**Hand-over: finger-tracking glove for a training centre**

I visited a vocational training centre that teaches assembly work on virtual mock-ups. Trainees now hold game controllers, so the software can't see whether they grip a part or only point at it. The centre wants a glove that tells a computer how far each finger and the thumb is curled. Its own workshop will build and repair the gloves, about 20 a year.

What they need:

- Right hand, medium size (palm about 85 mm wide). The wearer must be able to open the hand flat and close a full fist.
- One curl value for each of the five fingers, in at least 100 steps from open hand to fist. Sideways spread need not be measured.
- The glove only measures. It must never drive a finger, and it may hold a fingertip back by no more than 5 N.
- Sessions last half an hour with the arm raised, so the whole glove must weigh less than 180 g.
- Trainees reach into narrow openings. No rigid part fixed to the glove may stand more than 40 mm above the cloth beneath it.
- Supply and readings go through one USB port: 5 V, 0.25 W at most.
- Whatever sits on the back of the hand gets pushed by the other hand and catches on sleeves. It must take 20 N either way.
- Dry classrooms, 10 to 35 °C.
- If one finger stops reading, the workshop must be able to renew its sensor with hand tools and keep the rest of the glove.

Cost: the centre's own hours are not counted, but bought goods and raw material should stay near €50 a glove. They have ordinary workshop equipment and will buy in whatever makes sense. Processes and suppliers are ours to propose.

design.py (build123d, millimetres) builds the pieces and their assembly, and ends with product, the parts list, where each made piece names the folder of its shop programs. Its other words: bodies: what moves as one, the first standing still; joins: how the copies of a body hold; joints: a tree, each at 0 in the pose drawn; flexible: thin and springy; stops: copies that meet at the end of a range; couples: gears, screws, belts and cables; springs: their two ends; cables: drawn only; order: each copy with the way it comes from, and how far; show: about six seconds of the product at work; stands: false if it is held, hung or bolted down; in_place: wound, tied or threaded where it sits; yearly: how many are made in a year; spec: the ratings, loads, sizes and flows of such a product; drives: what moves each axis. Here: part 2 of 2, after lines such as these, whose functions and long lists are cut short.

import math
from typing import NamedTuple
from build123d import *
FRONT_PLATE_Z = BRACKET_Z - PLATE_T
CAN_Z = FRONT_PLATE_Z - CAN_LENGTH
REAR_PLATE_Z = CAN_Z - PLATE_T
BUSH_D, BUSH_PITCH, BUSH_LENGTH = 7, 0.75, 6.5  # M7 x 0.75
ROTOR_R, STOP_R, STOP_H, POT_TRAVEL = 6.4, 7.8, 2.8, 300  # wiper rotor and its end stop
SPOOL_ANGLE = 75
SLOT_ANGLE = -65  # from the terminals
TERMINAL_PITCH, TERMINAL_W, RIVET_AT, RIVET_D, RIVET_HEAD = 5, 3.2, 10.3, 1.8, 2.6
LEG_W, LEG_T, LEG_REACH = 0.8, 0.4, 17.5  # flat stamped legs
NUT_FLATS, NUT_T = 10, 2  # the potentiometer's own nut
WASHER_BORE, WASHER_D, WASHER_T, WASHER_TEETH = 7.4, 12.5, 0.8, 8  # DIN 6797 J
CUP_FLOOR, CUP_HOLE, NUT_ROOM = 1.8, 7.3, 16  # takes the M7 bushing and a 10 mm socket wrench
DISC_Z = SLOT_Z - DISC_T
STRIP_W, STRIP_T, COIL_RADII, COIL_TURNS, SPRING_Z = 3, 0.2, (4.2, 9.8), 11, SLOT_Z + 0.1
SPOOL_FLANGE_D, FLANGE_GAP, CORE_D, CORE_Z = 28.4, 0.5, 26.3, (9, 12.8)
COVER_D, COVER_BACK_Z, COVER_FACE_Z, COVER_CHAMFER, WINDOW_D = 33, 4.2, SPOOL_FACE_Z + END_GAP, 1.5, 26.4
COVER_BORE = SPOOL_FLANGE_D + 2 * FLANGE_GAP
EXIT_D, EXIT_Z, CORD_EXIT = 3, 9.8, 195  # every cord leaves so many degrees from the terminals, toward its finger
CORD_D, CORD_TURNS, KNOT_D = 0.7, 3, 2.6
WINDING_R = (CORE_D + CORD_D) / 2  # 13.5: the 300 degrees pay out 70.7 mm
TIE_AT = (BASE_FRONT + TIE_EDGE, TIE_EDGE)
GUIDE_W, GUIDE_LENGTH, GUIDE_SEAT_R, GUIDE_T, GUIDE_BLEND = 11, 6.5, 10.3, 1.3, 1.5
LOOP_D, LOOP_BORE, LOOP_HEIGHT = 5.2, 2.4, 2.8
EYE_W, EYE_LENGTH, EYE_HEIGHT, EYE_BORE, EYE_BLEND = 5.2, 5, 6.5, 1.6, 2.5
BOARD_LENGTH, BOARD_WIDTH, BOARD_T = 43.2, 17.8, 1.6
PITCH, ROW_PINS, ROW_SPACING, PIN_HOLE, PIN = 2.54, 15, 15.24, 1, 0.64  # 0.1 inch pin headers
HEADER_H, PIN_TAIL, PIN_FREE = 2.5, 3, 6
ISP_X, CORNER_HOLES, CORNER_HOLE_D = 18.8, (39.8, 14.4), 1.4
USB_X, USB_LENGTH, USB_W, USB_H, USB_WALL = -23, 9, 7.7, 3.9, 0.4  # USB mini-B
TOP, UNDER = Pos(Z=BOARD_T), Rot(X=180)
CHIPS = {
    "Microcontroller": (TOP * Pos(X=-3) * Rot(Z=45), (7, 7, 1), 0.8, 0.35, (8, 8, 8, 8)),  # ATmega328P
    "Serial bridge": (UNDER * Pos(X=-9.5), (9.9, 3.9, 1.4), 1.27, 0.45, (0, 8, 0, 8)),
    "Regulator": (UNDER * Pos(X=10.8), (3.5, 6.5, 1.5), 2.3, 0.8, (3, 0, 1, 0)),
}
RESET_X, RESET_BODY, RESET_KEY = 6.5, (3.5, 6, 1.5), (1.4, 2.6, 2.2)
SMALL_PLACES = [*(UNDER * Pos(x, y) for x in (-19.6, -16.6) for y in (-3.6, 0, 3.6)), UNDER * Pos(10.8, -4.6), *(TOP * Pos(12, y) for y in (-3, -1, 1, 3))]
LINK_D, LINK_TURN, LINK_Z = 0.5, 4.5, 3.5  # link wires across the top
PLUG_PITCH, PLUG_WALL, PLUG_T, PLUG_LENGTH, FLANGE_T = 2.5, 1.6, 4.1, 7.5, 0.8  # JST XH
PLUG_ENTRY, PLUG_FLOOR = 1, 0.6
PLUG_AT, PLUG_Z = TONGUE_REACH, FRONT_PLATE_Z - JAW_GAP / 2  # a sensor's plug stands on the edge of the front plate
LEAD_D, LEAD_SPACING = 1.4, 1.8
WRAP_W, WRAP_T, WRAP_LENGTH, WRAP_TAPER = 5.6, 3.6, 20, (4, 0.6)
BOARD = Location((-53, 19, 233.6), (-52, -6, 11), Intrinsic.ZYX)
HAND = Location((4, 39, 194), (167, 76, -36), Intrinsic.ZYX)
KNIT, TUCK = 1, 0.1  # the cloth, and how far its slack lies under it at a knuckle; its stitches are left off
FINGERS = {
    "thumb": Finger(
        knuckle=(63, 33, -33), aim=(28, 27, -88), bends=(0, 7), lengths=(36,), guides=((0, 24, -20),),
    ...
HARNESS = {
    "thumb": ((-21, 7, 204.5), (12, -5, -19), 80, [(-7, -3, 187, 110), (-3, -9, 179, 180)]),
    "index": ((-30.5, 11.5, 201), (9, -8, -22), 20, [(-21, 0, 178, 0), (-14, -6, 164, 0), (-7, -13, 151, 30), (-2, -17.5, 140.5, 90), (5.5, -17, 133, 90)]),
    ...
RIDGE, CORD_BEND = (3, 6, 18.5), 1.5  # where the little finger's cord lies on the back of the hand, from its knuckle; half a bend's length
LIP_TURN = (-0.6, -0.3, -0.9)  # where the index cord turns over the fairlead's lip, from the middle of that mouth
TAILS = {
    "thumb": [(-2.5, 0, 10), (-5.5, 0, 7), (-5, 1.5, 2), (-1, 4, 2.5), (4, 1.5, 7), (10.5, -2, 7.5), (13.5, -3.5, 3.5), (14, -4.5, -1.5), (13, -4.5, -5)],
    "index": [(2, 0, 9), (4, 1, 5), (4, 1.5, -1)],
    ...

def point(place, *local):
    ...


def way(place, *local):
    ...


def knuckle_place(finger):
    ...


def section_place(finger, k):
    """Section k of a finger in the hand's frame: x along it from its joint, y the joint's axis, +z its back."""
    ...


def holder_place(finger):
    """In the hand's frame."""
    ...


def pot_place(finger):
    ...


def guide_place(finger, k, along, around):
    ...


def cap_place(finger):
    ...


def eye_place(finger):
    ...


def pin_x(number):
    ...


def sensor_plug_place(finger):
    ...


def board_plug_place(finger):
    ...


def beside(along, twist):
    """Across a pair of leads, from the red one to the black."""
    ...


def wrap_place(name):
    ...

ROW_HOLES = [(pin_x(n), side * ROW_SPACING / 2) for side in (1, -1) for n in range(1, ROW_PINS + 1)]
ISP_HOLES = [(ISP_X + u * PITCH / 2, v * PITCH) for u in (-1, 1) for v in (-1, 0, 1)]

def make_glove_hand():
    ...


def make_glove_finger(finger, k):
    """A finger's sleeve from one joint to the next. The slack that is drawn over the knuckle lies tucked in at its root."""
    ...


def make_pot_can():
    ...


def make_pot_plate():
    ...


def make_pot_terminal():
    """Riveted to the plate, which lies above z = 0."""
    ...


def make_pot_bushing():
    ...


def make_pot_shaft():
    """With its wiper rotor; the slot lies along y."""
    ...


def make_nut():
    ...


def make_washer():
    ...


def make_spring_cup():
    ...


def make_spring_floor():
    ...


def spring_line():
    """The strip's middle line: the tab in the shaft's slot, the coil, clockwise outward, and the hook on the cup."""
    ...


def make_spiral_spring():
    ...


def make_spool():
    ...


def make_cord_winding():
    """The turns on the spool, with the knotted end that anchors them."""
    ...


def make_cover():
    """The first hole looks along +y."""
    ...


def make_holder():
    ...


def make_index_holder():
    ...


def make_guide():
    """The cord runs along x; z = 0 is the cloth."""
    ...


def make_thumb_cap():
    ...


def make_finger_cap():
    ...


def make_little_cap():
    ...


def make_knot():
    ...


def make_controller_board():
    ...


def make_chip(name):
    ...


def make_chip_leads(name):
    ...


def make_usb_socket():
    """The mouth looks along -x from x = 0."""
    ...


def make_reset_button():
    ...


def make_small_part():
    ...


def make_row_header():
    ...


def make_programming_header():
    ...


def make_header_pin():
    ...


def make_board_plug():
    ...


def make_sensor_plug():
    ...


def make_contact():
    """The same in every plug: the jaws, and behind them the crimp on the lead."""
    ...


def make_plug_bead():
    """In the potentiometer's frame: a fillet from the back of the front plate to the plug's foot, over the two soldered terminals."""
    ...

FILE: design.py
def make_splice_wrap():
    with BuildPart() as wrap:
        with BuildSketch():
            SlotOverall(WRAP_W, WRAP_T)
        extrude(amount=WRAP_LENGTH / 2 - WRAP_TAPER[0])
        extrude(wrap.faces().sort_by(Axis.Z)[-1], amount=WRAP_TAPER[0], taper=math.degrees(math.atan2(WRAP_TAPER[1], WRAP_TAPER[0])))
        mirror(about=Plane.XY)
        with GridLocations(LEAD_SPACING, 0, 2, 1):
            Hole(LEAD_D / 2 + 0.05)
    return wrap.part


# ================================================================ cords and leads
def route(stations):
    """A cable's points from stations (body, place, direction). A direction of None rounds the corner;
    "in" comes straight from the station before, "out" goes straight to the next."""
    through = []
    for k, (body, at, along) in enumerate(stations):
        coming = (at - stations[k - 1][1]).normalized() if k else Vector()
        going = (stations[k + 1][1] - at).normalized() if k + 1 < len(stations) else Vector()
        if not isinstance(along, Vector):
            along = {None: coming + going, "in": coming, "out": going}[along]
        through.append([body, list(at), list(along.normalized())])
    return through


def lead(name, side):
    """From a header pin through the splice to the potentiometer. side: -1 is the red lead, 1 the black."""
    start, end, wrap, rows = board_plug_place(FINGERS[name]), sensor_plug_place(FINGERS[name]), wrap_place(name), HARNESS[name][3]
    mouth, half = PLUG_LENGTH + 0.5, WRAP_LENGTH / 2 + 0.5
    stations = [(point(start, side * PLUG_PITCH / 2, 0, z), way(start, 0, 0, 1)) for z in (PIN_FREE, mouth)]
    stations += [(point(wrap, side * LEAD_SPACING / 2, 0, z), way(wrap, 0, 0, 1)) for z in (-half, half)]
    line = [point(wrap, 0, 0, half), *(Vector(row[:3]) for row in rows), point(end, 0, 0, mouth)]
    for before, at, after, row in zip(line, line[1:], line[2:], rows):
        across = beside(after - before, row[3]) * side
        stations.append((at + across * LEAD_SPACING / 2, None))
    contact = math.copysign(TERMINAL_PITCH / 2, across.dot(way(end, 1, 0, 0)))
    stations += [(point(end, contact, 0, z), way(end, 0, 0, -1)) for z in (mouth, LEG_REACH - PLUG_AT)]
    return {"d": LEAD_D, "finish": "#a8121e plastic" if side < 0 else "black plastic", "through": route([("hand", *station) for station in stations])}


def link(finger):
    """A wire across the top of the board, soldered to a pin's tail in each row."""
    digital, analogue = (pin_x(number) for number in finger.link)
    line = [(digital, ROW_SPACING / 2, PIN_TAIL), (analogue, LINK_TURN, LINK_Z), (analogue, -LINK_TURN, LINK_Z), (analogue, -ROW_SPACING / 2, PIN_TAIL)]
    return {"d": LINK_D, "finish": "black plastic", "through": route([("hand", point(BOARD, *at), None) for at in line])}


def cord_corners(name):
    """What turns a cord between its drum and its first guide."""
    finger = FINGERS[name]
    drum, holder = pot_place(finger) * Rot(Z=CORD_EXIT), HAND * holder_place(finger)
    corners = [point(drum, 0, COVER_D / 2 + CORD_D, EXIT_Z)]
    if name == "index":
        corners.append(point(holder * Pos(0, *TIE_AT), *LIP_TURN))
    if name == "little":
        corners.append(point(HAND * knuckle_place(finger), *RIDGE))
    return corners


def cord(name):
    """From the spool's last turn out of the cover, through the guides and the cap's eye, to the tail of its knot."""
    finger, mouth = FINGERS[name], COVER_BORE / 2
    drum, last_turn = pot_place(finger) * Rot(Z=CORD_EXIT), CORE_Z[1] - (CORD_TURNS - 0.5) * CORD_D
    leaves = drum * Rot(Z=-math.degrees(math.acos(WINDING_R / mouth)))
    stations = [(body, point(place, 0, WINDING_R, last_turn), way(place, -1, 0, 0)) for body, place in ((f"{name} spool", leaves * Rot(Z=-90)), ("hand", leaves))]
    line = [point(drum, 0, mouth, EXIT_Z), *cord_corners(name), point(guide_place(finger, *finger.guides[0]), -GUIDE_LENGTH / 2, 0, LOOP_HEIGHT)]
    stations.append(("hand", line[0], None))
    for before, at, after in zip(line, line[1:], line[2:]):
        stations += [("hand", at + (to - at).normalized() * CORD_BEND, run) for to, run in ((before, "in"), (after, "out"))]
    for k, along, around in finger.guides:
        body, place = f"{name} {finger.sections[k]}", guide_place(finger, k, along, around)
        if k and finger.bends[k] > 30:  # between the two guides it lies on the middle joint
            _, first_along, first_around = finger.guides[0]
            side = around + (first_around - around) * along / (along + finger.lengths[0] - first_along)
            crown = HAND * section_place(finger, k) * Rot(Y=-finger.bends[k] / 2) * Rot(X=-side)
            stations.append((body, point(crown, 0, 0, finger.radii[k] + KNIT), None))
        stations += [(body, point(place, end * GUIDE_LENGTH / 2, 0, LOOP_HEIGHT), run) for end, run in ((-1, "in"), (1, "out"))]
    body, eye = f"{name} tip", eye_place(finger)
    stations += [(body, eye.position, "in"), *((body, point(eye, 0, 0, z), way(eye, 0, 0, 1)) for z in (EYE_LENGTH, EYE_LENGTH + KNOT_D))]
    stations += [(body, point(eye, *at), None) for at in TAILS[name]]
    return {"d": CORD_D, "finish": "black rubber", "through": route(stations)}


# ================================================================ assembly
if __name__ == "__main__":
    fingers = list(FINGERS.values())
    pots = [pot_place(finger) for finger in fingers]
    shafts = [place * Rot(Z=SLOT_ANGLE) for place in pots]
    front_row, rear_row = Pos(Z=FRONT_PLATE_Z), Location((0, 0, CAN_Z), (0, 180, 0))
    terminal_places = [row * Pos(X=k * TERMINAL_PITCH) for row in (front_row, rear_row) for k in (-1, 0, 1)]
    pin_places = [*(Location((x, y, 0), (180, 0, 0)) for x, y in ROW_HOLES), *(Pos(x, y, BOARD_T) for x, y in ISP_HOLES)]
    knot_seat = Pos(Z=EYE_LENGTH + math.sqrt(KNOT_D**2 - EYE_BORE**2) / 2)
    holder, cup, spool, cover, guide, finger_cap = make_holder(), make_spring_cup(), make_spool(), make_cover(), make_guide(), make_finger_cap()
    can, plate, bushing, shaft = make_pot_can(), make_pot_plate(), make_pot_bushing(), make_pot_shaft()
    terminal, nut, washer, spring_floor = make_pot_terminal(), make_nut(), make_washer(), make_spring_floor()
    spring, winding, knot = make_spiral_spring(), make_cord_winding(), make_knot()
    row_header, pin, small_part = make_row_header(), make_header_pin(), make_small_part()
    sensor_plug, board_plug, contact, bead, wrap = make_sensor_plug(), make_board_plug(), make_contact(), make_plug_bead(), make_splice_wrap()
    chips = {name: BOARD * chip[0] for name, chip in CHIPS.items()}

    def sleeve(name, k):
        return HAND * section_place(FINGERS[name], k) * make_glove_finger(FINGERS[name], k)

    assembly = Compound(children=[
        HAND * make_glove_hand(),  # Glove hand-1
        sleeve("thumb", 0),  # Glove thumb root-1
        sleeve("thumb", 1),  # Glove thumb tip-1
        sleeve("index", 0),  # Glove index root-1
        sleeve("index", 1),  # Glove index middle-1
        sleeve("index", 2),  # Glove index tip-1
        sleeve("middle", 0),  # Glove middle root-1
        sleeve("middle", 1),  # Glove middle middle-1
        sleeve("middle", 2),  # Glove middle tip-1
        sleeve("ring", 0),  # Glove ring root-1
        sleeve("ring", 1),  # Glove ring middle-1
        sleeve("ring", 2),  # Glove ring tip-1
        sleeve("little", 0),  # Glove little root-1
        sleeve("little", 1),  # Glove little middle-1
        sleeve("little", 2),  # Glove little tip-1
        *[HAND * holder_place(finger) * holder for finger in fingers if finger.base == "Holder"],  # Holder
        HAND * holder_place(FINGERS["index"]) * make_index_holder(),  # Index holder-1
        *[place * can for place in pots],  # Pot can
        *[place * Pos(Z=z) * plate for place in pots for z in (FRONT_PLATE_Z, REAR_PLATE_Z)],  # Pot plate
        *[place * at * terminal for place in pots for at in terminal_places],  # Pot terminal
        *[place * bushing for place in pots],  # Pot bushing
        *[place * shaft for place in shafts],  # Pot shaft
        *[place * cup for place in pots],  # Spring cup
        *[place * Pos(Z=CUP_FLOOR) * washer for place in pots],  # Washer
        *[place * Pos(Z=CUP_FLOOR + WASHER_T) * nut for place in pots],  # Nut
        *[place * Pos(Z=DISC_Z) * spring_floor for place in pots],  # Spring floor
        *[place * spring for place in pots],  # Spiral spring
        *[place * spool for place in shafts],  # Spool
        *[place * winding for place in shafts],  # Cord winding
        *[place * Rot(Z=finger.cover) * cover for place, finger in zip(pots, fingers)],  # Cover
        *[guide_place(finger, *at) * Rot(Z=turn) * guide for finger in fingers for at, turn in zip(finger.guides, finger.slits)],  # Guide
        cap_place(FINGERS["thumb"]) * make_thumb_cap(),  # Thumb cap-1
        *[cap_place(finger) * finger_cap for finger in fingers if finger.cap == "Finger cap"],  # Finger cap
        cap_place(FINGERS["little"]) * make_little_cap(),  # Little cap-1
        *[eye_place(finger) * knot_seat * knot for finger in fingers],  # Knot
        BOARD * make_controller_board(),  # Controller board-1
        chips["Microcontroller"] * make_chip("Microcontroller"),  # Microcontroller-1
        chips["Microcontroller"] * make_chip_leads("Microcontroller"),  # Microcontroller leads-1
        chips["Serial bridge"] * make_chip("Serial bridge"),  # Serial bridge-1
        chips["Serial bridge"] * make_chip_leads("Serial bridge"),  # Serial bridge leads-1
        chips["Regulator"] * make_chip("Regulator"),  # Regulator-1
        chips["Regulator"] * make_chip_leads("Regulator"),  # Regulator leads-1
        BOARD * TOP * Pos(X=USB_X) * make_usb_socket(),  # USB socket-1
        BOARD * TOP * Pos(X=RESET_X) * make_reset_button(),  # Reset button-1
        *[BOARD * place * small_part for place in SMALL_PLACES],  # Small part
        *[BOARD * Pos(0, side * ROW_SPACING / 2, -HEADER_H) * row_header for side in (1, -1)],  # Row header
        BOARD * Pos(ISP_X, 0, BOARD_T) * make_programming_header(),  # Programming header-1
        *[BOARD * place * pin for place in pin_places],  # Header pin
        *[sensor_plug_place(finger) * sensor_plug for finger in fingers],  # Sensor plug
        *[sensor_plug_place(finger) * Pos(side * TERMINAL_PITCH / 2, 0, PLUG_FLOOR) * contact for finger in fingers for side in (-1, 1)],  # Sensor contact
        *[place * bead for place in pots],  # Plug bead
        *[board_plug_place(finger) * board_plug for finger in fingers],  # Board plug
        *[board_plug_place(finger) * Pos(side * PLUG_PITCH / 2, 0, PLUG_FLOOR) * contact for finger in fingers for side in (-1, 1)],  # Board contact
        *[wrap_place(name) * wrap for name in FINGERS],  # Splice wrap
    ])


# ================================================================ product
def copies(piece, first, count):
    return [f"{piece}-{first + k}" for k in range(count)]


def bush_thread(male, length):
    return [{"male": male, "d": BUSH_D, "pitch": BUSH_PITCH, "from": [0, 0, 0], "to": [0, 0, length]}]


def curl(**degrees):
    moves = {}
    for name, angle in degrees.items():
        finger = FINGERS[name]
        for joint, share, bend, (low, _) in zip(finger.joints, finger.shares, finger.bends, finger.limits):
            moves[f"{name} {joint}"] = max(share * angle, low - bend)
    return moves


bodies, joints, stops, couples, springs, joins = {"hand": []}, [], [], [], [], []
sleeves, guides, caps, bases, board_plugs, sensor_groups, fitting = [], [], [], [], [], [], []
tab, _, hook = spring_line()
for n, (name, finger) in enumerate(FINGERS.items(), 1):
    # The finger: the cloth bends at the wearer's joints. Index and middle finger close past the thumb once that is spread.
    parent = "hand"
    for k, (section, joint, bend, (low, high)) in enumerate(zip(finger.sections, finger.joints, finger.bends, finger.limits)):
        body, place = f"{name} {section}", HAND * section_place(finger, k)
        sleeves.append(f"Glove {body}")
        bodies[body] = [f"Glove {body}-1"]
        joints.append({"name": f"{name} {joint}", "type": "hinge", "on": parent, "moves": body, "at": list(place.position), "axis": list(way(place, 0, 1, 0)),
                       "range": [low - bend, high - bend], "flexes": f"Glove {body}-1", "holds_by": "hand", "lifted": True})
        if name in ("index", "middle"):
            joints[-1]["after"] = {"thumb knuckle": FINGERS["thumb"].limits[0][0]}
        parent = body
    for at in finger.guides:
        body = f"{name} {finger.sections[at[0]]}"
        guides.append(f"Guide-{len(guides) + 1}")
        bodies[body].append(guides[-1])
        joins.append([guides[-1], f"Glove {body}-1", "glue"])
        fitting.append({"put": [guides[-1]], "from": list(way(guide_place(finger, *at), 0, 0, 1)), "travel": 6})
    caps.append(finger.cap)
    own_cap = f"{finger.cap}-{caps.count(finger.cap)}"
    bodies[parent] += [own_cap, f"Knot-{n}"]
    joins += [[own_cap, f"Glove {parent}-1", "glue"], [f"Knot-{n}", own_cap, "tie"]]
    fitting += [{"put": [own_cap], "from": list(way(cap_place(finger), 0, 0, 1)), "travel": 26}, {"put": [f"Knot-{n}"], "in_place": "tied"}]

    # Its sensor: the cord turns the spool against the spring, between the potentiometer's own stops.
    pot, reel, travel = pot_place(finger), f"{name} spool", [-SPOOL_ANGLE, POT_TRAVEL - SPOOL_ANGLE]
    axis, spring_end = list(way(pot, 0, 0, 1)), lambda at: list(point(pot, at.X, at.Y, SPRING_Z + STRIP_W / 2))
    bodies[reel] = [f"Pot shaft-{n}", f"Spool-{n}", f"Cord winding-{n}"]
    joints.append({"name": reel, "type": "hinge", "on": "hand", "moves": reel, "at": list(pot.position), "axis": axis, "range": travel})
    stops += [{"joint": reel, "at": end, "between": [f"Pot shaft-{n}", f"Pot can-{n}"]} for end in travel]
    # From the open hand to the fist the cords draw 45 to 61 mm, which keeps every shaft between 10 and 280 degrees of its 300.
    # Each finger has a guide on its root and one on its middle section, so no cord crosses two joints unguided, and the draw rises to the end.
    # A knuckle's share is 18 to 27 mm; the index knuckle's is 15 mm, as its holder and first guide sit at the finger's side.
    # Ten degrees of spread move a cord by 1 to 4 mm, and read as curl.
    # The index cord comes from the side, so its lever at the middle joint falls from 10 to 4 mm; the ratio is the mean
    couples.append({"follows": reel, "drive": f"{name} {finger.joints[1]}", "ratio": round(finger.lever / WINDING_R, 2), "cable": True})
    springs.append({"copy": f"Spiral spring-{n}", "from": ["hand", spring_end(hook[-1])], "to": [reel, spring_end(tab[0])]})
    plates, terminals = copies("Pot plate", 2 * n - 1, 2), copies("Pot terminal", 6 * n - 5, 6)
    sensor_contacts, board_contacts = copies("Sensor contact", 2 * n - 1, 2), copies("Board contact", 2 * n - 1, 2)
    bases.append(finger.base)
    own_base = f"{finger.base}-{bases.count(finger.base)}"
    joins += [
        [own_base, "Glove hand-1", "glue"],
        [f"Pot can-{n}", own_base, "press"],
        [f"Pot can-{n}", own_base, "glue"],
        [f"Spool-{n}", f"Pot shaft-{n}", "press"],
        [f"Cord winding-{n}", f"Spool-{n}", "linked"],
        [f"Cover-{n}", f"Spring cup-{n}", "snap"],
        *([own, terminal, "solder"] for own, terminal in zip(sensor_contacts, terminals)),
        [f"Plug bead-{n}", plates[0], "glue"],
        [f"Plug bead-{n}", f"Sensor plug-{n}", "glue"],
        *([own, f"Header pin-{number + ROW_PINS * (finger.row < 0)}", "press"] for own, number in zip(board_contacts, finger.pins)),
    ]
    board_plugs.append([f"Board plug-{n}", *board_contacts])
    sensor_groups += [
        {"group": f"{name} reel", "steps": [{"put": [f"Spool-{n}"]}, {"put": [f"Cord winding-{n}"], "in_place": "wound"}]},
        {"group": f"{name} sensor", "steps": [
            {"put": [f"Pot bushing-{n}", f"Pot can-{n}", f"Pot shaft-{n}", *plates, *terminals]},
            {"put": [f"Sensor plug-{n}", *sensor_contacts], "from": list(way(pot, 0, 1, 0)), "travel": 8},
            {"put": [f"Plug bead-{n}"], "in_place": "poured"},
            *({"put": [f"{piece}-{n}"], "from": axis, "travel": 18} for piece in ("Spring cup", "Washer", "Nut", "Spring floor")),
            {"put": [f"Spiral spring-{n}"], "in_place": "wound"},
            {"put": [f"@{name} reel"], "from": axis, "travel": 12},
            {"put": [f"Cover-{n}"], "from": axis, "travel": 14},
        ]},
        {"group": f"{name} module", "steps": [
            {"put": [own_base]},
            {"put": [f"@{name} sensor"], "from": axis, "travel": 24},
        ]},
    ]

CLOTH = {"bought": "knit nylon glove, right hand, size M", "material": "fabric", "finish": "#3c3c3f fabric"}
PRINT = {"material": "PLA", "finish": "white plastic"}
POT = {"bought": "potentiometer WH148 10k linear 0.125 W, dual gang, 15 mm shaft, low-torque grade, 2 to 6 N mm"}
CORD = {"bought": "braided UHMWPE cord 0.7 mm", "material": "UHMWPE cord", "finish": "black rubber"}
NANO = {"bought": "Arduino Nano V3, ATmega328P and CH340, 5 V, with headers and bootloader"}
NANO_PARTS = {  # count, material, finish, grams
    "Controller board": (1, "FR4", "#101c40 plastic", 2.6),
    **{name: (1, "bakelite", "black plastic", 0.12) for name in CHIPS},
    **{f"{name} leads": (1, "copper", "chrome", 0.06) for name in CHIPS},
    "USB socket": (1, "brass C260", "chrome", 0.7),
    "Reset button": (1, "PA6", "white plastic", 0.08),
    "Small part": (len(SMALL_PLACES), "ceramic", "#8c8478 plastic", 0.01),
    "Row header": (2, "PA6", "black plastic", 0.3),
    "Programming header": (1, "PA6", "black plastic", 0.12),
    "Header pin": (len(ROW_HOLES + ISP_HOLES), "brass C260", "chrome", 0.04),
}
SENSOR_PLUG = {"bought": "plug JST XHP-3 with two crimp contacts SXH-001T-P0.6, 3 A"}
BOARD_PLUG = {"bought": "plug JST XHP-2 with two crimp contacts SXH-001T-P0.6, 3 A"}
HOUSING = {"material": "PA6", "finish": "white plastic"}
CONTACT = {"material": "phosphor bronze", "finish": "zinc steel", "grams": 0.05}
OPEN_HAND = curl(thumb=-30, index=-24, middle=-24, ring=-28, little=-18)
under, over = list(way(BOARD, 0, 0, -1)), list(way(BOARD, 0, 0, 1))

product = {
    "name": "Finger-tracking glove with five string sensors",
    "yearly": 20,
    "pieces": {
        "Holder": {"folder": "holder", **PRINT},
        "Index holder": {"folder": "index_holder", **PRINT},
        "Spring cup": {"folder": "spring_cup", **PRINT},
        "Spring floor": {"folder": "spring_floor", **PRINT},
        "Spool": {"folder": "spool", **PRINT},
        "Cover": {"folder": "cover", **PRINT},
        "Guide": {"folder": "guide", **PRINT},
        "Thumb cap": {"folder": "thumb_cap", **PRINT},
        "Finger cap": {"folder": "finger_cap", **PRINT},
        "Little cap": {"folder": "little_cap", **PRINT},
        "Glove hand": {**CLOTH, "grams": 11},
        **{piece: {**CLOTH, "grams": 0.6} for piece in sleeves},
        "Pot can": {**POT, "material": "steel DC01", "finish": "brass", "grams": 1.2},
        "Pot plate": {**POT, "material": "phenolic laminate", "finish": "#6e2e12 plastic", "grams": 0.45},
        "Pot terminal": {**POT, "material": "brass C260", "finish": "zinc steel", "grams": 0.1},
        "Pot bushing": {**POT, "material": "zinc", "finish": "zinc steel", "grams": 1.7, "threads": bush_thread(True, BUSH_LENGTH)},
        "Pot shaft": {**POT, "material": "aluminium 6061-T6", "finish": "#4a4c50 paint", "grams": 2.4},
        "Washer": {"bought": "toothed lock washer DIN 6797 J 7.4", "material": "spring steel", "finish": "zinc steel", "grams": 0.4},
        "Nut": {"bought": "panel nut M7x0.75, 10 across flats", "material": "mild steel S235", "finish": "zinc steel", "grams": 0.75, "threads": bush_thread(False, NUT_T)},
        "Spiral spring": {"bought": "reel spiral spring, strip 3 x 0.2 x 490", "material": "spring steel", "finish": "blackened steel", "grams": 2.3, "flexible": True},
        "Cord winding": {**CORD, "grams": 0.1},
        "Knot": {**CORD, "grams": 0.01},
        **{name: {**NANO, "material": material, "finish": finish, "grams": grams} for name, (_, material, finish, grams) in NANO_PARTS.items()},
        "Sensor plug": {**SENSOR_PLUG, **HOUSING, "grams": 0.2},
        "Sensor contact": {**SENSOR_PLUG, **CONTACT},
        "Plug bead": {"bought": "low-temperature hot-melt adhesive, EVA resin", "material": "EVA resin", "finish": "clear", "grams": 0.06},
        "Board plug": {**BOARD_PLUG, **HOUSING, "grams": 0.15},
        "Board contact": {**BOARD_PLUG, **CONTACT},
        "Splice wrap": {"bought": "PVC insulating tape 19 mm", "material": "PVC", "finish": "black plastic", "grams": 0.35},
    },
    "bodies": bodies,
    # The glue is low-temperature hot melt, on faces that have been wiped with alcohol and have dried.
    # A bead of it locks each potentiometer on its saddle; a drop of alcohol frees it for renewal
    "joins": joins,
    "joints": joints,
    "stops": stops,
    "couples": couples,
    "springs": springs,
    "drives": [],  # no motors: the wearer's fingers move every axis

    # Supply: 5 V, under 50 mA, from the computer through the Nano's mini USB socket, which also carries the readings.
    # Sensors: each potentiometer is a rheostat on a 26 AWG pair. Black goes to ground, or to a pin that is held low.
    #   Red goes to a digital and an analogue pin that a link wire joins; their two pull-ups to 5 V, 17k together, feed it 0.3 mA at most.
    #   That gives 0 to 1.85 V, or 0.2 mm of cord a count. No plug, even one pitch off, reaches a supply pin.
    #   thumb D2 + A5, black on GND; index D5 + A4, on D4; middle D9 + A3, on D8; ring A1 + D10, on A2; little D12 + A0, on D11.
    #   The digital row ends in the serial port's pins, so one of the five plugs sits on the analogue row
    # Nothing is driven, so there is no driver, brake or stop button. The ten stiff leads carry the board.
    "cables": [*(cord(name) for name in FINGERS), *(lead(name, side) for name in FINGERS for side in (-1, 1)), *(link(finger) for finger in FINGERS.values())],
    # Each potentiometer is tried as it comes: 45 g on a spool's cord (6 N mm) must turn it. It keeps its grease.
    # Two of its legs are tinned, the plug is pushed home on them, and the iron on each terminal runs the solder into the contact.
    # The spring's tab goes into the slot at the rest stop; its hook is carried 3 turns round the barrel and dropped into the gap.
    # The spool's keys are sighted on the slot, and it is pressed down to its lip with the shaft's tail standing on a pin.
    # The guides' slits look toward the little finger; the thumb's guide and the index finger's first are glued on the other way round.
    # Each cord is tied off taut on a straight finger, with its spool 10 to 15 degrees off the rest stop for the ring finger, and to 30 for the others.
    "order": [
        *sensor_groups,
        {"group": "controller", "steps": [
            {"put": [copy for name, (count, *_) in NANO_PARTS.items() for copy in copies(name, 1, count)]},
            *({"put": parts, "from": under, "travel": 9} for parts in board_plugs),
        ]},
        {"put": ["Glove hand-1", *(f"{piece}-1" for piece in sleeves)]},
        *({"put": [f"@{name} module"], "from": list(way(HAND * holder_place(finger), 0, 0, 1)), "travel": 40} for name, finger in FINGERS.items()),
        *fitting,
        {"put": ["@controller"], "from": over, "travel": 20},
        {"put": copies("Splice wrap", 1, len(FINGERS)), "in_place": "wound"},
    ],
    "show": [
        {"move": OPEN_HAND, "seconds": 0.8},
        {"move": curl(index=38, middle=38, ring=36, little=44), "seconds": 1.2},
        {"move": OPEN_HAND, "seconds": 0.9},
        {"move": curl(thumb=42), "seconds": 0.6},
        {"move": curl(thumb=-30, little=44), "seconds": 0.6},
        {"move": curl(ring=36), "seconds": 0.5},
        {"move": curl(middle=38), "seconds": 0.5},
        {"move": curl(index=38), "seconds": 0.5},
        {"move": curl(index=0, middle=0, ring=0, little=0), "seconds": 0.6},
        {"move": curl(thumb=0), "seconds": 0.3},
    ],
    "stands": False,  # it is worn
    "spec": {
        "grams": 150,
        "volts": 5,
        "watts": 0.25,
        # Spring and drag give 1.9 N at the spool; the index cord's bends in a fist, 480 degrees at a friction of 0.1, make it 4.3 N at the cap.
        "loads": [
            {"on": "Finger cap-1", "newtons": 5, "way": list(way(cap_place(FINGERS["index"]), 0, 0, -1)), "at": list(point(eye_place(FINGERS["index"]), 0, 0, EYE_LENGTH))},
            {"on": "Spool-3", "newtons": 20, "way": list(way(pot_place(FINGERS["middle"]), 0, 0, -1))},  # a finger's push on the spool's bare face
            {"on": "Spring cup-3", "newtons": 20, "way": list(way(pot_place(FINGERS["middle"]), 0, 0, 1))},  # a drum that catches on a sleeve
        ],
    },
}
